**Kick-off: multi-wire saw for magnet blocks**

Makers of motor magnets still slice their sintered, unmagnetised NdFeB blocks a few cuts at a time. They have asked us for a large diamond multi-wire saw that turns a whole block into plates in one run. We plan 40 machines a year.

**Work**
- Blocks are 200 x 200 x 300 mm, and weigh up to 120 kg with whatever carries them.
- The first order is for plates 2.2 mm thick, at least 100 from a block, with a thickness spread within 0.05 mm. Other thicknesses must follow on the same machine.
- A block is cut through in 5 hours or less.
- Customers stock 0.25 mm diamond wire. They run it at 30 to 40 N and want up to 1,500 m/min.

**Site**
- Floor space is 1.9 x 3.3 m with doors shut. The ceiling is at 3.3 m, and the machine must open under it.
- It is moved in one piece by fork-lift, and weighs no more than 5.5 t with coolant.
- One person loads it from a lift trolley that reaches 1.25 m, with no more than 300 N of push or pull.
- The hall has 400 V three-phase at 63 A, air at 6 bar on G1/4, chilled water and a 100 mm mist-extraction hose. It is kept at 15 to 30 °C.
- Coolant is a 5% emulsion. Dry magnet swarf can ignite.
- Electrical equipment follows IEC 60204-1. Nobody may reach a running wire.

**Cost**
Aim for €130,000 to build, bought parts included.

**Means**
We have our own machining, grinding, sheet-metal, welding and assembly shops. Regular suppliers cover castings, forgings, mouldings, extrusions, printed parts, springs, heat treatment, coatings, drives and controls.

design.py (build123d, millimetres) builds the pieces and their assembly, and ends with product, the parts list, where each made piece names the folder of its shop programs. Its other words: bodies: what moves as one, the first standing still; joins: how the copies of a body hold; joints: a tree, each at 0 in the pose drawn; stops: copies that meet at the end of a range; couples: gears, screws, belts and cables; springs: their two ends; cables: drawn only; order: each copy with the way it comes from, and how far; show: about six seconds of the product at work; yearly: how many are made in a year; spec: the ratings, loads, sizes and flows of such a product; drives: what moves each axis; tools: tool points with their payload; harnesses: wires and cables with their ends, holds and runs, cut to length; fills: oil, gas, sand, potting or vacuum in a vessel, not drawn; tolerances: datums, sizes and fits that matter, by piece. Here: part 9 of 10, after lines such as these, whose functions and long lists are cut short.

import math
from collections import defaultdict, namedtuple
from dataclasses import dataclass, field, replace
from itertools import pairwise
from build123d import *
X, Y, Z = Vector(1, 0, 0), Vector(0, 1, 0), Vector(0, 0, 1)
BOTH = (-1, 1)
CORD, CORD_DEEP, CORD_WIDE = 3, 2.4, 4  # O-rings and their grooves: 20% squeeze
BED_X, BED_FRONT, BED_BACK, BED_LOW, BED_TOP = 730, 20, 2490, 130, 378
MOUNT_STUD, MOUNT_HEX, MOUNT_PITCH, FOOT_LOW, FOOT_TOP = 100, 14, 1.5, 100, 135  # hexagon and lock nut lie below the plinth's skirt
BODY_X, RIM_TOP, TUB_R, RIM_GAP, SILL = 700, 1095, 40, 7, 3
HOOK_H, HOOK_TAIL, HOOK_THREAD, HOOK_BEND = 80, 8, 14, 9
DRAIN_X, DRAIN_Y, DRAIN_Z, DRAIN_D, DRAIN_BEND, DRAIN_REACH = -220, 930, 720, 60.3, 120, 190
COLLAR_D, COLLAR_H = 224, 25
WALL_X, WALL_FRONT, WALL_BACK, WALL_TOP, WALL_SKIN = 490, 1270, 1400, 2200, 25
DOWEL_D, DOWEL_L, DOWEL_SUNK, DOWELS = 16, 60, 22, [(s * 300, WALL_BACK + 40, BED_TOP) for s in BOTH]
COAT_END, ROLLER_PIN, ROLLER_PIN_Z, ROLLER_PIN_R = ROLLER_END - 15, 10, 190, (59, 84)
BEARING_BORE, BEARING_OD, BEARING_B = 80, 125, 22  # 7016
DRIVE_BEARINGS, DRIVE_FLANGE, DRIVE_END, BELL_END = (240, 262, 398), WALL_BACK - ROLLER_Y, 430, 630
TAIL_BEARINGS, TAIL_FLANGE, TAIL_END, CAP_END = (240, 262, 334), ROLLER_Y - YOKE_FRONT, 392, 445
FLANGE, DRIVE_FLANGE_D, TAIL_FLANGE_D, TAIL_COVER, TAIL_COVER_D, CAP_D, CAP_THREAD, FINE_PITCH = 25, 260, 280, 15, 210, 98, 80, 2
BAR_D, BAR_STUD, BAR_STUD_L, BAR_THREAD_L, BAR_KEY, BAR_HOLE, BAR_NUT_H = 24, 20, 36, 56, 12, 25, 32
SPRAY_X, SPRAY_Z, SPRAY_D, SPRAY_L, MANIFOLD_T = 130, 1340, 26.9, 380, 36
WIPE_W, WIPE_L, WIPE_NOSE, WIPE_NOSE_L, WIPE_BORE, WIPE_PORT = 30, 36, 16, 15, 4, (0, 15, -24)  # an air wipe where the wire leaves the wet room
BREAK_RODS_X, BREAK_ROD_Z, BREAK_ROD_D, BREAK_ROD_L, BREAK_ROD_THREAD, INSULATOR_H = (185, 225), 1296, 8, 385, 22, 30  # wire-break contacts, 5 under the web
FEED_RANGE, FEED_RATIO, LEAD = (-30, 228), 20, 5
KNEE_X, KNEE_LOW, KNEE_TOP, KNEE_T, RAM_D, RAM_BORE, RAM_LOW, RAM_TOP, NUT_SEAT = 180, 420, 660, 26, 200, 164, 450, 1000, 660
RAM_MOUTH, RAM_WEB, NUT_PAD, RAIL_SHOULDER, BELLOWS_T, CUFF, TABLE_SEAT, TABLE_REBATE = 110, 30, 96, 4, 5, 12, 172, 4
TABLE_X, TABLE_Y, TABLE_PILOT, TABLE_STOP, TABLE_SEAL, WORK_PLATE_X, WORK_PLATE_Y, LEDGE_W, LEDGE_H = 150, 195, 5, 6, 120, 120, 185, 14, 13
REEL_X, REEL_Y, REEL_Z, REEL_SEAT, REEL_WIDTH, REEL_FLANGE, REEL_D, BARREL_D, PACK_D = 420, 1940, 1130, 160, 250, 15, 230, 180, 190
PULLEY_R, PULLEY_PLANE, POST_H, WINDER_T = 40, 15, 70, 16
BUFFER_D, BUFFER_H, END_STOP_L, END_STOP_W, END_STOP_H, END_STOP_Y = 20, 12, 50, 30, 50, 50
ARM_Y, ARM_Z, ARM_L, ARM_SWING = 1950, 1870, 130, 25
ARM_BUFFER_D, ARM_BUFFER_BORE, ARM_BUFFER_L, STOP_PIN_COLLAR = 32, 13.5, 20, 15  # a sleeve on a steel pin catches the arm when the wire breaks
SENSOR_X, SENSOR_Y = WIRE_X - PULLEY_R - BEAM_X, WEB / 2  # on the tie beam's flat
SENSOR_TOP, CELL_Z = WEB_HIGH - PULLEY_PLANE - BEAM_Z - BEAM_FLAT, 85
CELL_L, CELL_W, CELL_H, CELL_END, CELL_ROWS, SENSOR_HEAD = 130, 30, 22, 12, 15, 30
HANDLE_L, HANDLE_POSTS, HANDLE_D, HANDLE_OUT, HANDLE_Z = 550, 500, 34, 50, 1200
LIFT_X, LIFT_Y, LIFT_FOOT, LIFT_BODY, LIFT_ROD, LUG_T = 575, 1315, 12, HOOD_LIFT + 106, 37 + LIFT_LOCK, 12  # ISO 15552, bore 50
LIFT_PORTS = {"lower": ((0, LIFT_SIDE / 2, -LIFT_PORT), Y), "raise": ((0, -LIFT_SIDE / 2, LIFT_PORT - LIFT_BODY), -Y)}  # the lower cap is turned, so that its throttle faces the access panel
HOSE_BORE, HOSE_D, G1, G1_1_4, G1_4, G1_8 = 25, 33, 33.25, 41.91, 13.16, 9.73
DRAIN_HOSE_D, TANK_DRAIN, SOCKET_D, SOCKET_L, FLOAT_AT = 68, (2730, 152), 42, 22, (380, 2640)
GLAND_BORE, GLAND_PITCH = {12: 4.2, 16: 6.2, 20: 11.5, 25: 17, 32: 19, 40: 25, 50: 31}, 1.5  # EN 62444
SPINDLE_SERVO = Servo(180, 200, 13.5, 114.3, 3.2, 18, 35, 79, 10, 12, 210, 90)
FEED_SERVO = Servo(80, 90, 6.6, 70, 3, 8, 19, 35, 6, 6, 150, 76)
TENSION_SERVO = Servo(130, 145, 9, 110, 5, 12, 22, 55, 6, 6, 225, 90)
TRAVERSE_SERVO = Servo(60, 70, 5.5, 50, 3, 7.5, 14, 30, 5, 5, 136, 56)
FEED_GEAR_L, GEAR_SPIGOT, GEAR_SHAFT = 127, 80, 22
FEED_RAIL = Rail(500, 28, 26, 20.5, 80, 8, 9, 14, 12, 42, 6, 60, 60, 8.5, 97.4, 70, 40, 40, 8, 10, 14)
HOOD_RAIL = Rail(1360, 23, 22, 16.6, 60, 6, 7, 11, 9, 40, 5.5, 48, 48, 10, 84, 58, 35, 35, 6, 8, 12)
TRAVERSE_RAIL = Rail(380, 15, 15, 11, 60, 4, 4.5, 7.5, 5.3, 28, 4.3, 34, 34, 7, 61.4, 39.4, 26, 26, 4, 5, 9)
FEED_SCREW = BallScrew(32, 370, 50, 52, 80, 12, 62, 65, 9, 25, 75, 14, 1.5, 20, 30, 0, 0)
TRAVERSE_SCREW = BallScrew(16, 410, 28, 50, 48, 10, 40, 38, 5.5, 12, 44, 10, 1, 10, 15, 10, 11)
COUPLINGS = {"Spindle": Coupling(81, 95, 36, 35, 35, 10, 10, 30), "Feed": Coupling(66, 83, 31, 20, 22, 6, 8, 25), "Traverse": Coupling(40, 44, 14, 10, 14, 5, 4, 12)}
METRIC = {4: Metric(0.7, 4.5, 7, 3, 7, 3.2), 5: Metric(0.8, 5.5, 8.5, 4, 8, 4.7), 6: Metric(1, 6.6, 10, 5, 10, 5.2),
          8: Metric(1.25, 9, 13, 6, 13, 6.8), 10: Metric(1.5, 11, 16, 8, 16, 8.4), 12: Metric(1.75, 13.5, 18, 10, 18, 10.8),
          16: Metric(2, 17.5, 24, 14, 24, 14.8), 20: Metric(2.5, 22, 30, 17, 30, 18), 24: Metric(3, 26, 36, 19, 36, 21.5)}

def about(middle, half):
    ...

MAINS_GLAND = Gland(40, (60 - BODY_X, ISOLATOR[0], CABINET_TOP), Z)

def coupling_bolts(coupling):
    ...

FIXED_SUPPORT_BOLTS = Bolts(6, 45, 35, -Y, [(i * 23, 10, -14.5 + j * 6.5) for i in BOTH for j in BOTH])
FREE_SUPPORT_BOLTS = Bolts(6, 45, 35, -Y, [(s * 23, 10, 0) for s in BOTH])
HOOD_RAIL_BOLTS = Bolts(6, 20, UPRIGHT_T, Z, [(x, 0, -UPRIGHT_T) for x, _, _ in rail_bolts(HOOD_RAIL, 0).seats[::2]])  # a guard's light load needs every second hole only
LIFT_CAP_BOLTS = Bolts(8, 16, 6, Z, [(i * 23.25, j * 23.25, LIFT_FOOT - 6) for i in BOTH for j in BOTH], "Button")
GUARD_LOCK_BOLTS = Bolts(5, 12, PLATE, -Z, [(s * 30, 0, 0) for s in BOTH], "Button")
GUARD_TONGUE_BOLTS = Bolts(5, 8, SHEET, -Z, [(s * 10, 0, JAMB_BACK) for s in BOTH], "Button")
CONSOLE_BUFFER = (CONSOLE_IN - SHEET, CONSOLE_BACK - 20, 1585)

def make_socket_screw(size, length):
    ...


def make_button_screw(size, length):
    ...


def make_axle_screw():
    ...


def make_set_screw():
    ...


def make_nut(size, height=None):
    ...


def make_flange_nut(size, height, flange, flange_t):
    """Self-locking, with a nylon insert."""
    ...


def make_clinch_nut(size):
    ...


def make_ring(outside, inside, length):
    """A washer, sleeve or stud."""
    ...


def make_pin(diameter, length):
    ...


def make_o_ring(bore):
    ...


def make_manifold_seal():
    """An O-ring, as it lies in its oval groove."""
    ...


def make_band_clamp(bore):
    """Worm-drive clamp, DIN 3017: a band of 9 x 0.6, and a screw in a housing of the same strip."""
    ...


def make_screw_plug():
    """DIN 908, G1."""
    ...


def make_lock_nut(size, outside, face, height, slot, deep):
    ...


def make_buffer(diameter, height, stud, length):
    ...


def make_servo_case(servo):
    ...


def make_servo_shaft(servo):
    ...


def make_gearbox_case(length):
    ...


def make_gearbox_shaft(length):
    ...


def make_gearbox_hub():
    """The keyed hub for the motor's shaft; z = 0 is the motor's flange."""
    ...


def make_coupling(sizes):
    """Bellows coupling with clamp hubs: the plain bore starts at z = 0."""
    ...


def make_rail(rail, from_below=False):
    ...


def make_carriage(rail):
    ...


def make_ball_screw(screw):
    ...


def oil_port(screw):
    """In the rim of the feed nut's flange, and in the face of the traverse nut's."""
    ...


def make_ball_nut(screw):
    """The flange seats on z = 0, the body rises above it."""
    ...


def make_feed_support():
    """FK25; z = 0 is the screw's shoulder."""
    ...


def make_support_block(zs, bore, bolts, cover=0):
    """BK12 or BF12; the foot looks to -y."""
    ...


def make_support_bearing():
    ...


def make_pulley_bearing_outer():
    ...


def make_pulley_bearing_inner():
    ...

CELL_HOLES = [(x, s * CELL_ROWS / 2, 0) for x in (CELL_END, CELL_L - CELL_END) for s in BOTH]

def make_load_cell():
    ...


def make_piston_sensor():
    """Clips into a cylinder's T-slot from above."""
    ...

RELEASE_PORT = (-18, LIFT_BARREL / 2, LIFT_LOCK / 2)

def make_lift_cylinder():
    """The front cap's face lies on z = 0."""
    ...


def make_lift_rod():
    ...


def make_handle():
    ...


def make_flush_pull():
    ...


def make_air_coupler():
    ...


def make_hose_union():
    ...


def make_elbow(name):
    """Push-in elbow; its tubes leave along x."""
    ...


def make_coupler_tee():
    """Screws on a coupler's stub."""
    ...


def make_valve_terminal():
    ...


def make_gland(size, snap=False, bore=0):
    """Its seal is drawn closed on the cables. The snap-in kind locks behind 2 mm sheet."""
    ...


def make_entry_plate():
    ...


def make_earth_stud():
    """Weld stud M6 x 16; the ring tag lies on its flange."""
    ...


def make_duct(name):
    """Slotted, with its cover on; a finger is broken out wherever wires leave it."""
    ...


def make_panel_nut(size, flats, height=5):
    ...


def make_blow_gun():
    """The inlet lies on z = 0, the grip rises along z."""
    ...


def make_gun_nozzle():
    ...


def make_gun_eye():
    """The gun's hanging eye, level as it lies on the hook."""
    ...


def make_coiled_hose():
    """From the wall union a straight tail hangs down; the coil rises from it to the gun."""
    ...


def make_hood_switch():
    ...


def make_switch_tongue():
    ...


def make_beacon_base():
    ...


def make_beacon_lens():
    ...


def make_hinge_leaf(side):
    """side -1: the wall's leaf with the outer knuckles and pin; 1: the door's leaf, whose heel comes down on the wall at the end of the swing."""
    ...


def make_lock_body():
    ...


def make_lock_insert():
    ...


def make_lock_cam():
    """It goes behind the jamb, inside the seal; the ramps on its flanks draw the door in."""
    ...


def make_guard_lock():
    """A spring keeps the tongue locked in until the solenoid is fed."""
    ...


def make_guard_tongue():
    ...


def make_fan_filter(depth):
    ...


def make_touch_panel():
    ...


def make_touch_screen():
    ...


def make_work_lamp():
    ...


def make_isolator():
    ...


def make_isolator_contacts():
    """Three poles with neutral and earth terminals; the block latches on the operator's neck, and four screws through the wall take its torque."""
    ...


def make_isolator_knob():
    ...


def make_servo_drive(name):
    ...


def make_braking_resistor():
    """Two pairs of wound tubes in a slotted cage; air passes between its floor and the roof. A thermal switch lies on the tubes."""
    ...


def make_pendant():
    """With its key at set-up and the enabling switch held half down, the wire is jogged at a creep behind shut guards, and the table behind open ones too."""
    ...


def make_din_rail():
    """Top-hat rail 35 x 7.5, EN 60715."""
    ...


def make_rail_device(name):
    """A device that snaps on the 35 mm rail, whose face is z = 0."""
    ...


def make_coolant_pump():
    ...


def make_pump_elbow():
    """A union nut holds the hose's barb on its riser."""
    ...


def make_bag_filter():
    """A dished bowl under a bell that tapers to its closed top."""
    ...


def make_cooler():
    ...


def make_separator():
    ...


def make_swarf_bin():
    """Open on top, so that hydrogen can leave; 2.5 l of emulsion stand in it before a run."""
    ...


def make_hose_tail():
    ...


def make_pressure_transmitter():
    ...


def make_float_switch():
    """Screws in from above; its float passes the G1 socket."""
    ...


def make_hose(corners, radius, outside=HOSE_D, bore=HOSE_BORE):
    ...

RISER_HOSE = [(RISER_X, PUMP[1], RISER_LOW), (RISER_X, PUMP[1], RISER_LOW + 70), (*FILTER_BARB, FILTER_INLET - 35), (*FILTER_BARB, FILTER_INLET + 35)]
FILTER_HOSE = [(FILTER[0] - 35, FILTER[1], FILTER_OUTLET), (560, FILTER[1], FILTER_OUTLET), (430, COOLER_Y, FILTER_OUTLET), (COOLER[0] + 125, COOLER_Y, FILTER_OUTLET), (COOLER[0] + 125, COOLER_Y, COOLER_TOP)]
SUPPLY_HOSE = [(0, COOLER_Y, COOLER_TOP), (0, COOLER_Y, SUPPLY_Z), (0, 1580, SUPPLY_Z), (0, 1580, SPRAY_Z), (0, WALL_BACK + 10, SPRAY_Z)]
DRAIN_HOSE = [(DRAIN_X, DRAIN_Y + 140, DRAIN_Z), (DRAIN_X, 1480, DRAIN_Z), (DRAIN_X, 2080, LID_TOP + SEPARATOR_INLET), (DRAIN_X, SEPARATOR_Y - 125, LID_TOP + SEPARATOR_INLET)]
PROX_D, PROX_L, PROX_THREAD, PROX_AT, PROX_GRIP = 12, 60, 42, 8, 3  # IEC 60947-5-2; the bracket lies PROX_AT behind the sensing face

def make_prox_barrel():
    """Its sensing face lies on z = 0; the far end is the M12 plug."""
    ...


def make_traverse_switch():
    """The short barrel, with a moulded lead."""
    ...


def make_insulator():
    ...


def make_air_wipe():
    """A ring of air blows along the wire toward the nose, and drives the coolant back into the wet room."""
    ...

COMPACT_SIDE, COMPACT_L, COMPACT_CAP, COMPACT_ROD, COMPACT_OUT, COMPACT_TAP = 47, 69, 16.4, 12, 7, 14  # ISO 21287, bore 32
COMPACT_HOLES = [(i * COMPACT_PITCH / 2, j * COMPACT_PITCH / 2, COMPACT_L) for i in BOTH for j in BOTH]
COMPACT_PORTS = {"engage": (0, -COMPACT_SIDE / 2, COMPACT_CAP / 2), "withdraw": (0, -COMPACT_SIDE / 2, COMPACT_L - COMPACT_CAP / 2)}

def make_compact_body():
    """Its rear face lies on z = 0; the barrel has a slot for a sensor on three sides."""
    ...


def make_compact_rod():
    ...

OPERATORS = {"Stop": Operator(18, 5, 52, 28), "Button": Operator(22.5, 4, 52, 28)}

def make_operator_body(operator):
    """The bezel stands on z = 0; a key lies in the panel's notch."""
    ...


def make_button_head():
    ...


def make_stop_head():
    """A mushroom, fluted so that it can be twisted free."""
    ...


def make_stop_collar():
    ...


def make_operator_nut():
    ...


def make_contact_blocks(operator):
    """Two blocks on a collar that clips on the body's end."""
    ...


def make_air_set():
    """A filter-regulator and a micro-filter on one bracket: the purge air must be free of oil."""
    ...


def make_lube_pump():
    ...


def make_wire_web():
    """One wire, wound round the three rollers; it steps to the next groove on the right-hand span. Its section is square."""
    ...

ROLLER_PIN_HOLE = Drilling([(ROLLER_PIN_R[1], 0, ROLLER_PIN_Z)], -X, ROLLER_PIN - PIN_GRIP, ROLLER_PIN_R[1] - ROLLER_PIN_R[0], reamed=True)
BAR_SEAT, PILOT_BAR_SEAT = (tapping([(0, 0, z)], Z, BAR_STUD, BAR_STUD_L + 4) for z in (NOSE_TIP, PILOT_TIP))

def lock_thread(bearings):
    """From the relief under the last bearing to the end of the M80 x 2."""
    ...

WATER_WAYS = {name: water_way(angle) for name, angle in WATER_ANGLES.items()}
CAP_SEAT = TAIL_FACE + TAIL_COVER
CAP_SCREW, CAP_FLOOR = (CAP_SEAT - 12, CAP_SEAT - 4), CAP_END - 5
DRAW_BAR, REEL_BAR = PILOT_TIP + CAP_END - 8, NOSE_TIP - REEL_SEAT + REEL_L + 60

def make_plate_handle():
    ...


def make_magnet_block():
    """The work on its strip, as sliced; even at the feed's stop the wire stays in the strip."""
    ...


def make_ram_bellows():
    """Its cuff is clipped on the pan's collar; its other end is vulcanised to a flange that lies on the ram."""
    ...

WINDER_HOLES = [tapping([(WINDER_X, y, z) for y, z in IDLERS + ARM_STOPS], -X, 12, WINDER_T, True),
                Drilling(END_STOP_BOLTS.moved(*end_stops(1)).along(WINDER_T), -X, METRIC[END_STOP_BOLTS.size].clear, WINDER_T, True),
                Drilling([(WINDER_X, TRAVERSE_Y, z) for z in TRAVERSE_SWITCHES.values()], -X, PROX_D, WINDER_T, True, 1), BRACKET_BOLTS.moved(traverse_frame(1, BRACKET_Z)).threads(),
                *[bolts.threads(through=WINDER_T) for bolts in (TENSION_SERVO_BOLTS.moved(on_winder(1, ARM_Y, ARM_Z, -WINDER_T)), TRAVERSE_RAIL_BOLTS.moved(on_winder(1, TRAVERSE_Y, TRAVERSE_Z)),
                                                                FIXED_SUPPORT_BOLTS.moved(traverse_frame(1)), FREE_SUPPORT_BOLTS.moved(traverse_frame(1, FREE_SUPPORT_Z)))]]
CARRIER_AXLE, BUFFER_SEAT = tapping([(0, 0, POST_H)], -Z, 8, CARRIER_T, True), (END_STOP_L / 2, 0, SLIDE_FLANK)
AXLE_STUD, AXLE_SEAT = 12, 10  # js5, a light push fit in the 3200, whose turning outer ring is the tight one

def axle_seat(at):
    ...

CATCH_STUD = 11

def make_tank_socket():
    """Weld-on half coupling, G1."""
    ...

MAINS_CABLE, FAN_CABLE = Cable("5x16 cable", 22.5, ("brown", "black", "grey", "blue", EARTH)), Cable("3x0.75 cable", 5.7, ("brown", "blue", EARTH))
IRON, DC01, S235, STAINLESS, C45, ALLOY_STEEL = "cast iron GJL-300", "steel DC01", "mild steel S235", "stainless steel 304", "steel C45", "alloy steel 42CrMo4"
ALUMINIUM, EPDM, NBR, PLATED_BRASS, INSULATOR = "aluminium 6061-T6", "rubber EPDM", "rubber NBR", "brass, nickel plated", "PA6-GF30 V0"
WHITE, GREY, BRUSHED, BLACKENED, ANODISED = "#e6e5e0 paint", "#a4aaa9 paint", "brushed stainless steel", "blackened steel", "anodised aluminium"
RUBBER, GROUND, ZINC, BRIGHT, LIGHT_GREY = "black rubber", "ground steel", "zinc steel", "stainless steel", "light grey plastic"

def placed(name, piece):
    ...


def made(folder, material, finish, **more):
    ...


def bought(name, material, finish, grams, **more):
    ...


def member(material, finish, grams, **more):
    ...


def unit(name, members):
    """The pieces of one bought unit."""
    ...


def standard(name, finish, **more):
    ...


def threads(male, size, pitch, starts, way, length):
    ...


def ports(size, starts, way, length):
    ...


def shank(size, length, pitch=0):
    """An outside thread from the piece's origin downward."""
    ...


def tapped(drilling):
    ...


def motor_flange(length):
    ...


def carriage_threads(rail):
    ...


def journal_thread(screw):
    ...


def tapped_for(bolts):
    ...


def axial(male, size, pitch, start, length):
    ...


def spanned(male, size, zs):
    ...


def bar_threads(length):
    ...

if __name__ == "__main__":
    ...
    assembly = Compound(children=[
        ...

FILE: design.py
        *placed("O-ring 120x3", make_o_ring(TABLE_SEAL)),  # O-ring 120x3
        *placed("O-ring 82x3", make_o_ring(82)),  # O-ring 82x3
        *placed("Manifold O-ring", make_manifold_seal()),  # Manifold O-ring
        *placed("Spindle lock nut", make_lock_nut(80, 105, 96, 18, 8, 3.5)),  # Spindle lock nut
        *placed("Feed lock nut", make_lock_nut(25, 38, 33, 12, 5, 2)),  # Feed lock nut
        *placed("Traverse lock nut", make_lock_nut(12, 22, 17, 8, 3, 2)),  # Traverse lock nut
        *placed("Spindle servo case", make_servo_case(SPINDLE_SERVO)),  # Spindle servo case
        *placed("Spindle servo shaft", make_servo_shaft(SPINDLE_SERVO)),  # Spindle servo shaft
        *placed("Feed servo case", make_servo_case(FEED_SERVO)),  # Feed servo case
        *placed("Feed servo shaft", make_servo_shaft(FEED_SERVO)),  # Feed servo shaft
        *placed("Tension servo case", make_servo_case(TENSION_SERVO)),  # Tension servo case
        *placed("Tension servo shaft", make_servo_shaft(TENSION_SERVO)),  # Tension servo shaft
        *placed("Traverse servo case", make_servo_case(TRAVERSE_SERVO)),  # Traverse servo case
        *placed("Traverse servo shaft", make_servo_shaft(TRAVERSE_SERVO)),  # Traverse servo shaft
        *placed("Feed gearbox case", make_gearbox_case(FEED_GEAR_L)),  # Feed gearbox case
        *placed("Feed gearbox shaft", make_gearbox_shaft(FEED_GEAR_L)),  # Feed gearbox shaft
        *placed("Feed gearbox hub", make_gearbox_hub()),  # Feed gearbox hub
        *placed("Spindle coupling", make_coupling(COUPLINGS["Spindle"])),  # Spindle coupling
        *placed("Feed coupling", make_coupling(COUPLINGS["Feed"])),  # Feed coupling
        *placed("Traverse coupling", make_coupling(COUPLINGS["Traverse"])),  # Traverse coupling
        *placed("Feed rail", make_rail(FEED_RAIL)),  # Feed rail
        *placed("Feed carriage", make_carriage(FEED_RAIL)),  # Feed carriage
        *placed("Hood rail", make_rail(HOOD_RAIL, from_below=True)),  # Hood rail
        *placed("Hood carriage", make_carriage(HOOD_RAIL)),  # Hood carriage
        *placed("Traverse rail", make_rail(TRAVERSE_RAIL)),  # Traverse rail
        *placed("Traverse carriage", make_carriage(TRAVERSE_RAIL)),  # Traverse carriage
        *placed("Feed screw", make_ball_screw(FEED_SCREW)),  # Feed screw
        *placed("Feed nut", make_ball_nut(FEED_SCREW)),  # Feed nut
        *placed("Traverse screw", make_ball_screw(TRAVERSE_SCREW)),  # Traverse screw
        *placed("Traverse nut", make_ball_nut(TRAVERSE_SCREW)),  # Traverse nut
        *placed("Feed support", make_feed_support()),  # Feed support
        *placed("Feed support rings", make_ring(38, 25, -61)),  # Feed support rings
        *placed("Traverse fixed support", make_support_block((-27, -2), 19.9, FIXED_SUPPORT_BOLTS, 5)),  # Traverse fixed support
        *placed("Traverse support rings", make_ring(19.8, 12, -34)),  # Traverse support rings
        *placed("Traverse free support", make_support_block(about(0, 10), 26.06, FREE_SUPPORT_BOLTS)),  # Traverse free support
        *placed("Traverse free bearing", make_support_bearing()),  # Traverse free bearing
        *placed("Pulley bearing outer", make_pulley_bearing_outer()),  # Pulley bearing outer
        *placed("Pulley bearing inner", make_pulley_bearing_inner()),  # Pulley bearing inner
        *placed("Load cell", make_load_cell()),  # Load cell
        *placed("Limit switch", make_prox_barrel()),  # Limit switch
        *placed("Traverse switch", make_traverse_switch()),  # Traverse switch
        *placed("Insulator", make_insulator()),  # Insulator
        *placed("Guard lock", make_guard_lock()),  # Guard lock
        *placed("Guard tongue", make_guard_tongue()),  # Guard tongue
        *placed("Pendant", make_pendant()),  # Pendant
        *placed("Pendant stop", make_stop_head()),  # Pendant stop
        *placed("Mains gland M40", make_gland(MAINS_GLAND.size, bore=MAINS_CABLE.d)),  # Mains gland M40
        *placed("Mains gland nut", make_panel_nut(MAINS_GLAND.size, 46)),  # Mains gland nut
        *placed("Sensor nut", make_panel_nut(PROX_D, 17, 4)),  # Sensor nut

        *placed("Feed buffer", make_buffer(40, KNEE_LOW + FEED_RANGE[0] - BED_TOP, 8, 12)),  # Feed buffer
        *placed("Arm buffer", make_ring(ARM_BUFFER_D, ARM_BUFFER_BORE, ARM_BUFFER_L)),  # Arm buffer
        *placed("Traverse buffer", make_buffer(BUFFER_D, BUFFER_H, 6, 10)),  # Traverse buffer
        *placed("Console buffer", make_buffer(20, CONSOLE_BUFFER[0] - BODY_X, 5, 10)),  # Console buffer
        *placed("Ram bellows", make_ram_bellows()),  # Ram bellows
        *placed("Bellows flange", make_ring(COLLAR_D + 2 * BELLOWS_T, TABLE_SEAT + 4, BELLOWS_T)),  # Bellows flange
        *placed("Bellows clamp", make_band_clamp(COLLAR_D + 2 * BELLOWS_T)),  # Bellows clamp
        *placed("Wire web", make_wire_web()),  # Wire web
        *placed("Wire pack", make_ring(PACK_D, BARREL_D, REEL_WIDTH)),  # Wire pack
        *placed("Magnet block", make_magnet_block()),  # Magnet block
        *placed("Lift cylinder", make_lift_cylinder()),  # Lift cylinder
        *placed("Lift rod", make_lift_rod()),  # Lift rod
        *placed("Catch cylinder", make_compact_body()),  # Catch cylinder
        *placed("Catch rod", make_compact_rod()),  # Catch rod
        *placed("Piston sensor", make_piston_sensor()),  # Piston sensor
        *placed("Hood switch", make_hood_switch()),  # Hood switch
        *placed("Switch tongue", make_switch_tongue()),  # Switch tongue
        *placed("Handle", make_handle()),  # Handle
        *placed("Flush pull", make_flush_pull()),  # Flush pull
        *placed("Plate handle", make_plate_handle()),  # Plate handle
        *placed("Air coupler", make_air_coupler()),  # Air coupler
        *placed("Hose union", make_hose_union()),  # Hose union
        *placed("Purge elbow", make_elbow("Purge elbow")),  # Purge elbow
        *placed("Twin purge elbow", make_elbow("Twin purge elbow")),  # Twin purge elbow
        *placed("Triple purge elbow", make_elbow("Triple purge elbow")),  # Triple purge elbow
        *placed("Air wipe", make_air_wipe()),  # Air wipe
        *placed("Wipe nut", make_panel_nut(WIPE_NOSE, 24, 5)),  # Wipe nut
        *placed("Oil elbow", make_elbow("Oil elbow")),  # Oil elbow
        *placed("Catch elbow", make_elbow("Catch elbow")),  # Catch elbow
        *placed("Water elbow", make_elbow("Water elbow")),  # Water elbow
        *placed("Air elbow", make_elbow("Air elbow")),  # Air elbow
        *placed("Throttle elbow", make_elbow("Throttle elbow")),  # Throttle elbow
        *placed("Release elbow", make_elbow("Release elbow")),  # Release elbow
        *placed("Coupler tee", make_coupler_tee()),  # Coupler tee
        *placed("Bulkhead nut", make_panel_nut(G1_4, 17)),  # Bulkhead nut
        *placed("Panel nut M22", make_panel_nut(22, 27)),  # Panel nut M22
        *placed("Blow gun", make_blow_gun()),  # Blow gun
        *placed("Gun nozzle", make_gun_nozzle()),  # Gun nozzle
        *placed("Gun eye", make_gun_eye()),  # Gun eye
        *placed("Coiled hose", make_coiled_hose()),  # Coiled hose
        *placed("Beacon base", make_beacon_base()),  # Beacon base
        *placed("Beacon lens", make_beacon_lens()),  # Beacon lens
        *placed("Work lamp", make_work_lamp()),  # Work lamp
        *placed("Hinge wall leaf", make_hinge_leaf(-1)),  # Hinge wall leaf
        *placed("Hinge door leaf", make_hinge_leaf(1)),  # Hinge door leaf
        *placed("Lock body", make_lock_body()),  # Lock body
        *placed("Lock insert", make_lock_insert()),  # Lock insert
        *placed("Lock cam", make_lock_cam()),  # Lock cam
        *placed("Lock nut", make_panel_nut(19, 24)),  # Lock nut
        *placed("Filter fan", make_fan_filter(107)),  # Filter fan
        *placed("Outlet filter", make_fan_filter(18)),  # Outlet filter
        *placed("Touch panel", make_touch_panel()),  # Touch panel
        *placed("Touch screen", make_touch_screen()),  # Touch screen
        *placed("Stop body", make_operator_body(OPERATORS["Stop"])),  # Stop body
        *placed("Stop head", make_stop_head()),  # Stop head
        *placed("Stop nut", make_operator_nut()),  # Stop nut
        *placed("Stop contacts", make_contact_blocks(OPERATORS["Stop"])),  # Stop contacts
        *placed("Stop collar", make_stop_collar()),  # Stop collar
        *placed("Button body", make_operator_body(OPERATORS["Button"])),  # Button body
        *placed("Button head", make_button_head()),  # Button head
        *placed("Button nut", make_operator_nut()),  # Button nut
        *placed("Button contacts", make_contact_blocks(OPERATORS["Button"])),  # Button contacts
        *placed("Isolator", make_isolator()),  # Isolator
        *placed("Isolator knob", make_isolator_knob()),  # Isolator knob
        *placed("Isolator contacts", make_isolator_contacts()),  # Isolator contacts
        *placed("Large drive", make_servo_drive("Large drive")),  # Large drive
        *placed("Medium drive", make_servo_drive("Medium drive")),  # Medium drive
        *placed("Small drive", make_servo_drive("Small drive")),  # Small drive
        *placed("Braking resistor", make_braking_resistor()),  # Braking resistor
        *placed("Top-hat rail", make_din_rail()),  # Top-hat rail
        *placed("Main breaker", make_rail_device("Main breaker")),  # Main breaker
        *placed("Drive breaker", make_rail_device("Drive breaker")),  # Drive breaker
        *placed("Axis breaker", make_rail_device("Axis breaker")),  # Axis breaker
        *placed("Pump breaker", make_rail_device("Pump breaker")),  # Pump breaker
        *placed("Separator breaker", make_rail_device("Separator breaker")),  # Separator breaker
        *placed("Control breaker", make_rail_device("Control breaker")),  # Control breaker
        *placed("Drive contactor", make_rail_device("Drive contactor")),  # Drive contactor
        *placed("Pump contactor", make_rail_device("Pump contactor")),  # Pump contactor
        *placed("Power supply", make_rail_device("Power supply")),  # Power supply
        *placed("Circuit protector", make_rail_device("Circuit protector")),  # Circuit protector
        *placed("Controller", make_rail_device("Controller")),  # Controller
        *placed("Signal module", make_rail_device("Signal module")),  # Signal module
        *placed("Analogue module", make_rail_device("Analogue module")),  # Analogue module
        *placed("Safety relay", make_rail_device("Safety relay")),  # Safety relay
        *placed("Wire-break relay", make_rail_device("Wire-break relay")),  # Wire-break relay
        *placed("Power terminals", make_rail_device("Power terminals")),  # Power terminals
        *placed("Signal terminals", make_rail_device("Signal terminals")),  # Signal terminals
        *placed("Outlet terminals", make_rail_device("Outlet terminals")),  # Outlet terminals
        *placed("Control duct A", make_duct("Control duct A")),  # Control duct A
        *placed("Control duct B", make_duct("Control duct B")),  # Control duct B
        *placed("Control duct C", make_duct("Control duct C")),  # Control duct C
        *placed("Control duct D", make_duct("Control duct D")),  # Control duct D
        *placed("Drive duct A", make_duct("Drive duct A")),  # Drive duct A
        *placed("Drive duct B", make_duct("Drive duct B")),  # Drive duct B
        *placed("Drive duct C", make_duct("Drive duct C")),  # Drive duct C
        *placed("Riser duct", make_duct("Riser duct")),  # Riser duct
        *placed("Snap gland M16", make_gland(16, snap=True)),  # Snap gland M16
        *placed("Snap gland M20", make_gland(20, snap=True)),  # Snap gland M20
        *placed("Snap gland M25", make_gland(25, snap=True)),  # Snap gland M25
        *placed("Snap gland M40", make_gland(40, snap=True)),  # Snap gland M40
        *placed("Snap gland M50", make_gland(50, snap=True)),  # Snap gland M50
        *placed("Gland M12", make_gland(12)),  # Gland M12
        *placed("Gland M16", make_gland(16)),  # Gland M16
        *placed("Gland M20", make_gland(20)),  # Gland M20
        *placed("Gland M32", make_gland(32)),  # Gland M32
        *placed("Entry plate", make_entry_plate()),  # Entry plate
        *placed("Earth stud", make_earth_stud()),  # Earth stud
        *placed("Air set", make_air_set()),  # Air set
        *placed("Valve terminal", make_valve_terminal()),  # Valve terminal
        *placed("Lube pump", make_lube_pump()),  # Lube pump
        *placed("Coolant pump", make_coolant_pump()),  # Coolant pump
        *placed("Pump elbow", make_pump_elbow()),  # Pump elbow
        *placed("Bag filter", make_bag_filter()),  # Bag filter
        *placed("Cooler", make_cooler()),  # Cooler
        *placed("Magnetic separator", make_separator()),  # Magnetic separator
        *placed("Swarf bin", make_swarf_bin()),  # Swarf bin
        *placed("Hose tail", make_hose_tail()),  # Hose tail
        *placed("Tank socket", make_tank_socket()),  # Tank socket
        *placed("Tank plug", make_screw_plug()),  # Tank plug
        *placed("Float switch", make_float_switch()),  # Float switch
        *placed("Pressure transmitter", make_pressure_transmitter()),  # Pressure transmitter
        *placed("Riser hose", make_hose(RISER_HOSE, 400)),  # Riser hose
        *placed("Filter hose", make_hose(FILTER_HOSE, 130)),  # Filter hose
        *placed("Supply hose", make_hose(SUPPLY_HOSE, 130)),  # Supply hose
        *placed("Drain hose", make_hose(DRAIN_HOSE, 700, DRAIN_HOSE_D, DRAIN_D)),  # Drain hose
        *placed("Hose clamp", make_band_clamp(HOSE_D)),  # Hose clamp
        *placed("Drain hose clamp", make_band_clamp(DRAIN_HOSE_D)),  # Drain hose clamp
        *placed("Mount nut", make_nut(20)),  # Mount nut
        *placed("Flange nut M24", make_flange_nut(BAR_D, BAR_NUT_H, 44, 4)),  # Flange nut M24
        *placed("Nut M5", make_nut(5)),  # Nut M5
        *placed("Nut M8", make_nut(8)),  # Nut M8
        *placed("Rod nut", make_nut(16, 8)),  # Rod nut
        *placed("Thin nut M6", make_nut(6, 3)),  # Thin nut M6
        *placed("Earth nut", make_nut(6)),  # Earth nut
        *placed("Pivot washer", make_ring(24, 13, 2.5)),  # Pivot washer
        *placed("Axle screw", make_axle_screw()),  # Axle screw
        *placed("Clinch nut M5", make_clinch_nut(5)),  # Clinch nut M5
        *placed("Clinch nut M6", make_clinch_nut(6)),  # Clinch nut M6
        *placed("Hatch stud", make_ring(5, 0, 16)),  # Hatch stud
        *placed("Pivot pin", make_pin(12, 60)),  # Pivot pin
        *placed("Wall dowel", make_pin(DOWEL_D, DOWEL_L)),  # Wall dowel
        *placed("Driving pin", make_pin(ROLLER_PIN, ROLLER_PIN_HOLE.depth)),  # Driving pin
        *placed("Set screw M6x10", make_set_screw()),  # Set screw M6x10
        *placed("Button screw M5x8", make_button_screw(5, 8)),  # Button screw M5x8
        *placed("Button screw M5x12", make_button_screw(5, 12)),  # Button screw M5x12
        *placed("Button screw M5x16", make_button_screw(5, 16)),  # Button screw M5x16
        *placed("Button screw M6x12", make_button_screw(6, 12)),  # Button screw M6x12
        *placed("Button screw M8x16", make_button_screw(8, 16)),  # Button screw M8x16
        *placed("Socket screw M4x12", make_socket_screw(4, 12)),  # Socket screw M4x12
        *placed("Socket screw M4x20", make_socket_screw(4, 20)),  # Socket screw M4x20
        *placed("Socket screw M5x16", make_socket_screw(5, 16)),  # Socket screw M5x16
        *placed("Socket screw M5x20", make_socket_screw(5, 20)),  # Socket screw M5x20
        *placed("Socket screw M5x25", make_socket_screw(5, 25)),  # Socket screw M5x25
        *placed("Socket screw M5x50", make_socket_screw(5, 50)),  # Socket screw M5x50
        *placed("Socket screw M6x12", make_socket_screw(6, 12)),  # Socket screw M6x12
        *placed("Socket screw M6x16", make_socket_screw(6, 16)),  # Socket screw M6x16
        *placed("Socket screw M6x20", make_socket_screw(6, 20)),  # Socket screw M6x20
        *placed("Socket screw M6x25", make_socket_screw(6, 25)),  # Socket screw M6x25
        *placed("Socket screw M6x30", make_socket_screw(6, 30)),  # Socket screw M6x30
        *placed("Socket screw M6x45", make_socket_screw(6, 45)),  # Socket screw M6x45
        *placed("Socket screw M8x20", make_socket_screw(8, 20)),  # Socket screw M8x20
        *placed("Socket screw M8x25", make_socket_screw(8, 25)),  # Socket screw M8x25
        *placed("Socket screw M8x30", make_socket_screw(8, 30)),  # Socket screw M8x30
        *placed("Socket screw M8x35", make_socket_screw(8, 35)),  # Socket screw M8x35
        *placed("Socket screw M8x40", make_socket_screw(8, 40)),  # Socket screw M8x40
        *placed("Socket screw M8x50", make_socket_screw(8, 50)),  # Socket screw M8x50
        *placed("Socket screw M10x30", make_socket_screw(10, 30)),  # Socket screw M10x30
        *placed("Socket screw M10x35", make_socket_screw(10, 35)),  # Socket screw M10x35
        *placed("Socket screw M10x50", make_socket_screw(10, 50)),  # Socket screw M10x50
        *placed("Socket screw M12x30", make_socket_screw(12, 30)),  # Socket screw M12x30
        *placed("Socket screw M12x35", make_socket_screw(12, 35)),  # Socket screw M12x35
        *placed("Socket screw M12x45", make_socket_screw(12, 45)),  # Socket screw M12x45
        *placed("Socket screw M16x50", make_socket_screw(16, 50)),  # Socket screw M16x50
        *placed("Socket screw M20x75", make_socket_screw(20, 75)),  # Socket screw M20x75
    ])

product = {
    "name": "Diamond multi-wire saw",
    "yearly": 40,
    "pieces": {
        "Bed": made("bed", IRON, "#3a3c3b paint"),
        "Plinth deck": made("plinth_deck", DC01, WHITE),
        "Plinth side": made("plinth_side", DC01, WHITE),
        "Plinth end": made("plinth_end", DC01, WHITE),
        "Enclosure wall": made("enclosure_wall", DC01, WHITE),
        "Enclosure rim": made("enclosure_rim", DC01, WHITE),
        "Service cover": made("service_cover", DC01, WHITE),
        "Access frame": made("access_frame", S235, WHITE),
        "Access panel": made("access_panel", DC01, WHITE),
        "Enclosure sill": made("enclosure_sill", S235, WHITE),
        "Cover gasket": made("cover_gasket", EPDM, RUBBER),
        "Hatch gasket": made("hatch_gasket", NBR, RUBBER),
        "Door seal": made("door_seal", "foam", RUBBER),
        "Rear door seal": made("rear_door_seal", "foam", RUBBER),
        "Gun hook": made("gun_hook", STAINLESS, BRUSHED, threads=threads(True, 6, METRIC[6].pitch, [(-HOOK_TAIL, 0, 0)], X, HOOK_THREAD)),
        "Drain pan": made("drain_pan", STAINLESS, BRUSHED),
        "Pan gasket": made("pan_gasket", NBR, RUBBER),
        "Pan cheek": made("pan_cheek", STAINLESS, BRUSHED),
        "Pan leg": made("pan_leg", STAINLESS, BRUSHED),
        "Pan collar": made("pan_collar", STAINLESS, BRUSHED),
        "Drain sump": made("drain_sump", STAINLESS, BRUSHED),
        "Sump floor": made("sump_floor", STAINLESS, BRUSHED),
        "Drain elbow": made("drain_elbow", STAINLESS, BRUSHED),
        "Splash wing": made("splash_wing", STAINLESS, BRUSHED),
        "Splash wing left": made("splash_wing_left", STAINLESS, BRUSHED),
        "Wing wiper": made("wing_wiper", NBR, RUBBER),
        "Roof seal": made("roof_seal", NBR, RUBBER),
        "Pan clamp bar": made("pan_clamp_bar", STAINLESS, BRIGHT),
        "Loading way": made("loading_way", STAINLESS, BRUSHED),
        "Loading runner": made("loading_runner", "UHMW-PE", "black plastic"),
        "Spray manifold": made("spray_manifold", STAINLESS, BRUSHED),
        "Spray bar": made("spray_bar", STAINLESS, BRUSHED),
        "Spray cap": made("spray_cap", STAINLESS, BRUSHED),
        "Break rod": made("break_rod", STAINLESS, BRIGHT, threads=axial(True, BREAK_ROD_D, METRIC[BREAK_ROD_D].pitch, 0, BREAK_ROD_THREAD)),
        "Spindle wall": made("spindle_wall", IRON, "#46555c paint", threads=ports(G1, [(0, WALL_BACK, SPRAY_Z)], -Y, 22)),
        "Yoke": made("yoke", IRON, GREY),
        "Tie beam": made("tie_beam", IRON, GREY),
        "Roller core": made("roller_core", C45, "nickel"),
        "Roller coat": made("roller_coat", "cast polyurethane", "#2f5a5c plastic"),
        "Drive shaft": made("drive_shaft", ALLOY_STEEL, "nickel", threads=tapped(PILOT_BAR_SEAT) + spanned(True, BEARING_BORE, lock_thread(DRIVE_BEARINGS))),
        "Reel shaft": made("reel_shaft", ALLOY_STEEL, "nickel", threads=tapped(BAR_SEAT) + spanned(True, BEARING_BORE, lock_thread(DRIVE_BEARINGS))),
        "Tail shaft": made("tail_shaft", ALLOY_STEEL, "nickel", threads=spanned(True, BEARING_BORE, lock_thread(TAIL_BEARINGS))),
        "Drive housing": made("drive_housing", C45, "nickel", threads=[thread for way in WATER_WAYS.values() for thread in tapped(way[-1])]),
        "Reel housing": made("reel_housing", C45, BLACKENED),
        "Tail housing": made("tail_housing", C45, "nickel"),
        "Drive inner spacer": made("drive_inner_spacer", C45, GROUND),
        "Drive outer spacer": made("drive_outer_spacer", C45, GROUND),
        "Tail inner spacer": made("tail_inner_spacer", C45, GROUND),
        "Tail outer spacer": made("tail_outer_spacer", C45, GROUND),
        "Motor bell": made("motor_bell", IRON, GREY),
        "Tail cover": made("tail_cover", C45, "nickel", threads=spanned(False, CAP_THREAD, (CAP_SCREW[0], CAP_SEAT - CORD_DEEP))),
        "Tail cap": made("tail_cap", ALUMINIUM, ANODISED, threads=spanned(True, CAP_THREAD, CAP_SCREW)),
        "Draw bar": made("draw_bar", ALLOY_STEEL, BLACKENED, threads=bar_threads(DRAW_BAR)),
        "Reel bar": made("reel_bar", ALLOY_STEEL, BLACKENED, threads=bar_threads(REEL_BAR)),
        "Knee": made("knee", IRON, GREY),
        "Feed base": made("feed_base", C45, BLACKENED),
        "Feed pedestal": made("feed_pedestal", C45, BLACKENED),
        "Feed stop": made("feed_stop", C45, BLACKENED),
        "Turntable": made("turntable", C45, BLACKENED),
        "Reel cap": made("reel_cap", C45, BLACKENED),
        "Reel": made("reel", C45, ZINC),
        "Limit bracket": made("limit_bracket", S235, ZINC),
        "Table": made("table", STAINLESS, BRIGHT),
        "Work plate": made("work_plate", STAINLESS, BRIGHT),
        "Work clamp": made("work_clamp", STAINLESS, BRIGHT),
        "Clamp spring": made("clamp_spring", STAINLESS, BRIGHT),
        "Reel stand": made("reel_stand", IRON, GREY),
        "Winder plate": made("winder_plate", S235, GREY, threads=tapped(WINDER_HOLES[0])),
        "Winder foot": made("winder_foot", S235, GREY),
        "Upright": made("upright", S235, GREY),
        "Upright rib": made("upright_rib", S235, GREY),
        "Head beam": made("head_beam", S235, GREY),
        "Lift foot": made("lift_foot", S235, GREY),
        "Traverse slide": made("traverse_slide", ALUMINIUM, ANODISED),
        "Pulley carrier": made("pulley_carrier", ALUMINIUM, ANODISED, threads=tapped(CARRIER_AXLE)),
        "End stop": made("end_stop", S235, ZINC),
        "Traverse shield left": made("traverse_shield_left", STAINLESS, BRUSHED),
        "Traverse shield right": made("traverse_shield_right", STAINLESS, BRUSHED),
        "Traverse bracket": made("traverse_bracket", ALUMINIUM, ANODISED),
        "Tension arm": made("tension_arm", ALUMINIUM, ANODISED, threads=tapped(axle_seat((ARM_L, 0, POST_H)))),
        "Pulley hub": made("pulley_hub", ALUMINIUM, ANODISED),
        "Sensor post": made("sensor_post", ALUMINIUM, ANODISED),
        "Sensor head": made("sensor_head", ALUMINIUM, ANODISED, threads=tapped(axle_seat((SENSOR_X, SENSOR_Y, SENSOR_TOP)))),
        "Pulley post": made("pulley_post", "stainless steel 303", BRIGHT, threads=tapped(axle_seat((0, 0, POST_H))) + shank(12, WINDER_T - 1)),
        "Arm stop pin": made("arm_stop_pin", "stainless steel 303", BRIGHT, threads=shank(12, WINDER_T - 1)),
        "Pulley axle": made("pulley_axle", "stainless steel 303", BRIGHT, threads=shank(8, AXLE_STUD)),
        "Pulley tyre": made("pulley_tyre", "rubber PU", "#c9661f rubber"),
        "Hood shell": made("hood_shell", STAINLESS, BRUSHED),
        "Hood roof": made("hood_roof", STAINLESS, BRUSHED),
        "Mist spigot": made("mist_spigot", STAINLESS, BRUSHED),
        "Hood lug": made("hood_lug", STAINLESS, BRUSHED),
        "Hood stiffener": made("hood_stiffener", STAINLESS, BRUSHED),
        "Tongue block": made("tongue_block", STAINLESS, BRUSHED),
        "Side hatch": made("side_hatch", STAINLESS, BRUSHED),
        "Hood post left": made("hood_post_left", STAINLESS, BRUSHED),
        "Hood post right": made("hood_post_right", STAINLESS, BRUSHED),
        "Window frame": made("window_frame", STAINLESS, BRUSHED),
        "Window gasket": made("window_gasket", NBR, RUBBER),
        "Window pane": made("window_pane", "PC", "clear"),
        "Window backing": made("window_backing", STAINLESS, BRUSHED),
        "Header sheet": made("header_sheet", DC01, "#46555c paint"),
        "Hood seal": made("hood_seal", EPDM, RUBBER),
        "Catch guide": made("catch_guide", "bronze CuSn12", "bronze"),
        "Catch bolt": made("catch_bolt", "stainless steel 303", BRIGHT, threads=axial(True, 8, METRIC[8].pitch, COMPACT_OUT - CATCH_STUD, CATCH_STUD)),
        "Cabinet side left": made("cabinet_side_left", DC01, WHITE),
        "Cabinet side right": made("cabinet_side_right", DC01, WHITE),
        "Cabinet rear": made("cabinet_rear", DC01, WHITE),
        "Cabinet roof": made("cabinet_roof", DC01, WHITE),
        "Partition": made("partition", DC01, WHITE),
        "Cabinet shelf": made("cabinet_shelf", DC01, WHITE),
        "Mullion rib": made("mullion_rib", S235, WHITE),
        "Side hinge bar": made("side_hinge_bar", S235, WHITE),
        "Rear hinge bar": made("rear_hinge_bar", S235, WHITE),
        "Door jamb": made("door_jamb", DC01, WHITE),
        "Door liner": made("door_liner", DC01, WHITE),
        "Rear door jamb": made("rear_door_jamb", DC01, WHITE),
        "Console shell": made("console_shell", DC01, WHITE),
        "Console end": made("console_end", DC01, WHITE),
        "Console back": made("console_back", DC01, WHITE),
        "Cabinet sill": made("cabinet_sill", S235, WHITE),
        "Panel boss": made("panel_boss", S235, WHITE),
        "Service plate": made("service_plate", S235, WHITE),
        "Console leaf": made("console_leaf", S235, WHITE),
        "Pivot block": made("pivot_block", S235, WHITE),
        "Pivot backing": made("pivot_backing", S235, WHITE),
        "Cable trunk": made("cable_trunk", DC01, "#63655f paint"),
        "Console knuckle": made("console_knuckle", S235, "#63655f paint"),
        "Rating plate": made("rating_plate", "aluminium 5052-H32", "#7d807a paint"),
        "Side door": made("side_door", DC01, WHITE),
        "Side door left": made("side_door_left", DC01, WHITE),
        "Rear door": made("rear_door", DC01, WHITE),
        "Drive panel": made("drive_panel", S235, ZINC),
        "Control panel": made("control_panel", "galvanised steel DX51D", ZINC),
        "Long tie bar": made("long_tie_bar", S235, WHITE),
        "Short tie bar": made("short_tie_bar", S235, WHITE),
        "Upright tie bar": made("upright_tie_bar", S235, GREY),
        "Lid tie bar": made("lid_tie_bar", STAINLESS, BRUSHED),
        "Pan tie bar": made("pan_tie_bar", STAINLESS, BRUSHED),
        "Tie bridge": made("tie_bridge", S235, WHITE),
        "Drive tie bar": made("drive_tie_bar", S235, ZINC),
        "Cable mast": made("cable_mast", S235, WHITE),
        "Cable bow": made("cable_bow", S235, WHITE),
        "Sensor tab": made("sensor_tab", S235, WHITE),
        "Tank trough": made("tank_trough", STAINLESS, BRUSHED),
        "Tank back": made("tank_back", STAINLESS, BRUSHED),
        "Tank end": made("tank_end", STAINLESS, BRUSHED),
        "Tank drain end": made("tank_drain_end", STAINLESS, BRUSHED),
        "Tank baffle": made("tank_baffle", STAINLESS, BRUSHED),
        "Tank skid": made("tank_skid", STAINLESS, BRUSHED),
        "Tank lid": made("tank_lid", STAINLESS, BRUSHED),
        "Filter post": made("filter_post", STAINLESS, BRUSHED),
        "Cooler strap": made("cooler_strap", STAINLESS, BRUSHED),
        **unit("levelling foot 130 with tapered rubber pad, swivelling stud M20 x 1.5 with hexagon, 1500 kg", {
            "Mount cup": member("steel", "black paint", 1010),
            "Mount pad": member(NBR, RUBBER, 580),
            "Mount stud": member("steel", ZINC, 312, threads=axial(True, 20, MOUNT_PITCH, MOUNT_HEX, MOUNT_STUD - MOUNT_HEX))}),
        "Drain plug": bought("drain nipple G1 with cap", "steel", BLACKENED, 330, threads=shank(G1, -18)),
        **unit("angular contact bearing 7016, 80 x 125 x 22, 15 deg, P4", {
            "Spindle bearing outer": member("bearing steel 100Cr6", GROUND, 387),
            "Spindle bearing inner": member("bearing steel 100Cr6", GROUND, 473)}),
        "Shaft seal": bought("rotary shaft seal 90 x 110 x 12, type A, FKM, to 30 m/s", "rubber FKM", RUBBER, 95),
        "O-ring 185x3": standard("ORING 185x3", RUBBER, material=NBR),
        "O-ring 120x3": standard("ORING 120x3", RUBBER, material=NBR),
        "O-ring 82x3": standard("ORING 82x3", RUBBER, material=NBR),
        "Manifold O-ring": bought("O-ring of 3 mm cord, 640 round", NBR, RUBBER, 5.6),
        "Spindle lock nut": bought("precision lock nut M80 x 2, 105 x 18, radial screws", ALLOY_STEEL, BLACKENED, 483, threads=axial(False, BEARING_BORE, FINE_PITCH, 0, 18)),
        "Feed lock nut": bought("precision lock nut M25 x 1.5, 38 x 12, radial screws", ALLOY_STEEL, BLACKENED, 57, threads=axial(False, FEED_SCREW.journal, FEED_SCREW.lock_pitch, 0, 12)),
        "Traverse lock nut": bought("precision lock nut M12 x 1, 22 x 8, radial screws", ALLOY_STEEL, BLACKENED, 16, threads=axial(False, TRAVERSE_SCREW.journal, TRAVERSE_SCREW.lock_pitch, 0, 8)),
        **unit("AC servo motor 180 flange, 5 kW, 3000 rpm, 15.9 N m, angled M23 and M17 sockets", {
            "Spindle servo case": member("aluminium and steel", "black paint", 15660),
            "Spindle servo shaft": member(C45, "steel", 2340)}),
        **unit("AC servo motor 80 flange, 0.75 kW, 3000 rpm, brake, M17 and M12 sockets", {
            "Feed servo case": member("aluminium and steel", "black paint", 2506),
            "Feed servo shaft": member(C45, "steel", 374)}),
        **unit("AC servo motor 130 flange, 1.5 kW, 1000 rpm, 14.3 N m, M17 and M12 sockets", {
            "Tension servo case": member("aluminium and steel", "black paint", 11100),
            "Tension servo shaft": member(C45, "steel", 670)}),
        **unit("AC servo motor 60 flange, 0.4 kW, 3000 rpm, brake, M17 and M12 sockets", {
            "Traverse servo case": member("aluminium and steel", "black paint", 1357),
            "Traverse servo shaft": member(C45, "steel", 203)}),
        **unit("planetary gearbox, flange 90, ratio 20, 130 N m, keyed input bore 19", {
            "Feed gearbox case": member("steel and aluminium", "grey paint", 3608, threads=motor_flange(FEED_GEAR_L)),
            "Feed gearbox shaft": member(ALLOY_STEEL, "steel", 290),
            "Feed gearbox hub": member("steel", "steel", 225)}),
        "Spindle coupling": bought("bellows coupling 150 N m, 81 x 95, bore 35", "aluminium hubs, stainless steel bellows", "aluminium", 957, threads=tapped_for(coupling_bolts(COUPLINGS["Spindle"]))),
        "Feed coupling": bought("bellows coupling 60 N m, 66 x 83, bores 20 and 22", "aluminium hubs, stainless steel bellows", "aluminium", 562, threads=tapped_for(coupling_bolts(COUPLINGS["Feed"]))),
        "Traverse coupling": bought("bellows coupling 10 N m, 40 x 44, bores 10 and 14", "aluminium hubs, stainless steel bellows", "aluminium", 94, threads=tapped_for(coupling_bolts(COUPLINGS["Traverse"]))),
        **unit("profile rail and carriage 30, low square, with oil reservoir, 500 long, 38.7 kN", {
            "Feed rail": member("bearing steel", GROUND, 2235),
            "Feed carriage": member("bearing steel", GROUND, 820, threads=carriage_threads(FEED_RAIL))}),
        **unit("profile rail and carriage 25, with oil reservoir, rail tapped from below, 1360 long, 26.5 kN", {
            "Hood rail": member("bearing steel", GROUND, 4370, threads=tapped_for(HOOD_RAIL_BOLTS)),
            "Hood carriage": member("bearing steel", GROUND, 510, threads=carriage_threads(HOOD_RAIL))}),
        **unit("profile rail and carriage 15, standard, with oil reservoir, 380 long, 11.4 kN", {
            "Traverse rail": member("bearing steel", GROUND, 551),
            "Traverse carriage": member("bearing steel", GROUND, 180, threads=carriage_threads(TRAVERSE_RAIL))}),
        **unit("ball screw and nut 32 x 5, thread 370 long, 18.8 kN", {
            "Feed screw": member("bearing steel", "bright steel", 2500, threads=journal_thread(FEED_SCREW)),
            "Feed nut": member("bearing steel", "grey steel", 619, threads=ports(6, [oil_port(FEED_SCREW)], -Y, 6))}),
        **unit("ball screw and nut 16 x 5, thread 410 long, oil port in the flange's face, 13.5 kN", {
            "Traverse screw": member("bearing steel", "bright steel", 645, threads=journal_thread(TRAVERSE_SCREW)),
            "Traverse nut": member("bearing steel", "grey steel", 220, threads=ports(6, [oil_port(TRAVERSE_SCREW)], Z, 6))}),
        **unit("fixed screw support FK25, flange 98, pilot 63", {
            "Feed support": member(C45, BLACKENED, 960),
            "Feed support rings": member("bearing steel", GROUND, 164)}),

        **unit("fixed screw support BK12, block 60 x 43, axis 25 high", {
            "Traverse fixed support": member(C45, BLACKENED, 361),
            "Traverse support rings": member("bearing steel", GROUND, 39)}),
        **unit("free screw support BF12, block 60 x 43, axis 25 high", {
            "Traverse free support": member(C45, BLACKENED, 258),
            "Traverse free bearing": member("bearing steel", GROUND, 20)}),
        **unit("double-row ball bearing 3200-2RS C3, 10 x 30 x 14", {
            "Pulley bearing outer": member("bearing steel 100Cr6", GROUND, 28),
            "Pulley bearing inner": member("bearing steel 100Cr6", GROUND, 23)}),
        "Load cell": bought("load cell single point, 30 kg, 130 x 30 x 22, 2 mV/V", "aluminium", "aluminium", 190, threads=ports(6, CELL_HOLES, Z, CELL_H)),
        "Limit switch": bought("inductive sensor M12, flush, 2 mm, PNP 24 V, plug M12", PLATED_BRASS, "nickel", 28, threads=shank(PROX_D, PROX_THREAD, 1)),
        "Traverse switch": bought("inductive sensor M12, flush, 4 mm on all metals, PNP 24 V, normally closed, 5 m lead", PLATED_BRASS, "nickel", 24, threads=shank(PROX_D, PROX_THREAD, 1)),
        "Insulator": bought("stand-off insulator 30 high, stainless stud and insert M8", "BMC", "red plastic", 35, threads=shank(BREAK_ROD_D, 12) + ports(BREAK_ROD_D, [(0, 0, INSULATOR_H)], -Z, 13)),
        **unit("solenoid interlock 90 x 60, spring locked 1000 N, 24 V to unlock, two NC contacts, plug M12", {
            "Guard lock": member("PA6-GF30", "red plastic", 280, threads=tapped_for(GUARD_LOCK_BOLTS)),
            "Guard tongue": member("stainless steel", "steel", 60, threads=tapped_for(GUARD_TONGUE_BOLTS))}),
        **unit("hand-held pendant 24 V with emergency stop, set-up key, three-position enabling switch, two jog keys and holding magnet", {
            "Pendant": member("PA6", "yellow plastic", 520),
            "Pendant stop": member("PA66", "red plastic", 20)}),
        "Mains gland M40": bought("cable gland M40 x 1.5, IP68, strain relief for 19 to 28 mm", PLATED_BRASS, "nickel", 140, threads=shank(MAINS_GLAND.size, 9, GLAND_PITCH)),
        "Mains gland nut": bought("gland lock nut M40 x 1.5", PLATED_BRASS, "nickel", 25, threads=axial(False, MAINS_GLAND.size, GLAND_PITCH, 0, 5)),
        "Sensor nut": bought("sensor nut M12 x 1, 17 across flats", PLATED_BRASS, "nickel", 4.6, threads=axial(False, PROX_D, 1, 0, 4)),
        "Feed buffer": bought("rubber stop buffer 40 x 12, stud M8", NBR, RUBBER, 30, threads=shank(8, 12)),
        "Arm buffer": bought("polyurethane buffer sleeve 32 x 13.5 x 20, 90 Shore A", "rubber PU", RUBBER, 16),
        "Traverse buffer": bought("polyurethane stop buffer 20 x 12, stud M6", "rubber PU", RUBBER, 8, threads=shank(6, 10)),
        "Console buffer": bought("rubber stop buffer 20 x 12, stud M5", NBR, RUBBER, 7, threads=shank(5, 10)),
        **unit("round bellows cover 224 x 298, 8 folds, 65 to 340 long, with cuff and inner flange", {
            "Ram bellows": member("rubber CR", RUBBER, 850),
            "Bellows flange": member("rubber CR", RUBBER, 120)}),
        "Bellows clamp": bought("worm-drive hose clip 220 to 240, band 9", STAINLESS, BRIGHT, 36, flexible=True),
        "Wire web": bought("electroplated diamond wire 0.25", "spring steel", "nickel", 105, flexible=True),
        "Wire pack": bought("electroplated diamond wire 0.25, 11 km as wound", "spring steel", "nickel", 4300),
        "Magnet block": bought("sintered NdFeB block 200 x 200 x 300 on a graphite strip", "NdFeB", "#6b6d70 paint", 81000, prop=True),
        **unit("ISO air cylinder 50 x 700, magnetic piston, 1178 N at 6 bar, spring-applied rod lock 1400 N", {
            "Lift cylinder": member("aluminium", ANODISED, 3600, threads=ports(8, [(x, y, -LIFT_BODY) for x, y, _ in LIFT_CAP_BOLTS.seats], Z, 16) + [port for at, out in LIFT_PORTS.values() for port in ports(G1_4, [at], -out, 10)]
                                    + ports(G1_8, [RELEASE_PORT], -Y, 8)),
            "Lift rod": member("chromed steel C45", "chrome", 2260, threads=axial(True, 16, 1.5, LIFT_ROD, 32))}),
        **unit("compact air cylinder 32 x 25, inside thread M8", {
            "Catch cylinder": member("aluminium", "aluminium", 294, threads=ports(6, COMPACT_HOLES, -Z, 12) + ports(G1_8, COMPACT_PORTS.values(), Y, 7.5)),
            "Catch rod": member("stainless steel", BRIGHT, 51.5, threads=ports(8, [(0, 0, COMPACT_L + COMPACT_OUT)], -Z, COMPACT_TAP))}),
        "Piston sensor": bought("magnetic cylinder sensor for a T-slot, PNP 24 V, 5 m lead", "PA6", "black plastic", 2),
        **unit("safety door switch 40 x 190, locking 1300 N, 24 V, top entry", {
            "Hood switch": member("PA6-GF30", "red plastic", 500),
            "Switch tongue": member("stainless steel", "steel", 22)}),
        "Handle": bought("tubular machine handle 34 x 550, posts 500 apart, M8", "aluminium", "black paint", 620, threads=ports(8, [(s * HANDLE_POSTS / 2, 0, 0) for s in BOTH], -Y, 18)),
        "Flush pull": bought("flush pull 48 x 120", "ABS", "#a9a79e plastic", 35),
        "Plate handle": bought("bridge handle 94, for two M6 from the front, 1500 N", "PA6-GF30", "black plastic", 40),
        "Hood skirt": bought("edge trim for 2 mm sheet with a 25 mm lip, 3550 long", NBR, RUBBER, 750),
        "Safety edge": bought("pressure-sensitive safety edge 18 x 6, 3880 long, 8.2 kohm end resistor, IP67, ISO 13856-2, with lead", NBR, "#deded8 plastic", 480),
        "Tank hatch": bought("drop-in inspection lid 125", "HDPE", "black plastic", 70),
        "Air coupler": bought("bulkhead air coupler G1/4, self-sealing", PLATED_BRASS, "nickel", 70, threads=shank(G1_4, 16)),
        "Hose union": bought("bulkhead push-in union G1/4, tube 8", PLATED_BRASS, "nickel", 28, threads=shank(G1_4, 16)),
        "Purge elbow": bought("push-in elbow M6, 6 mm tube, swivelling, 10 bar", PLATED_BRASS, "nickel", 14, threads=shank(6, 5)),
        "Twin purge elbow": bought("twin push-in elbow M6, two 6 mm tubes, swivelling, 10 bar", PLATED_BRASS, "nickel", 25, threads=shank(6, 5)),
        "Triple purge elbow": bought("triple push-in elbow M6, three 6 mm tubes, swivelling, 10 bar", PLATED_BRASS, "nickel", 36, threads=shank(6, 5)),
        "Air wipe": bought("air wipe for wire to 1 mm, ceramic nozzle, nose M16 x 1, 30 l/min", "aluminium", ANODISED, 85, threads=axial(True, WIPE_NOSE, 1, 0, WIPE_NOSE_L) + ports(6, [WIPE_PORT], -Y, 6)),
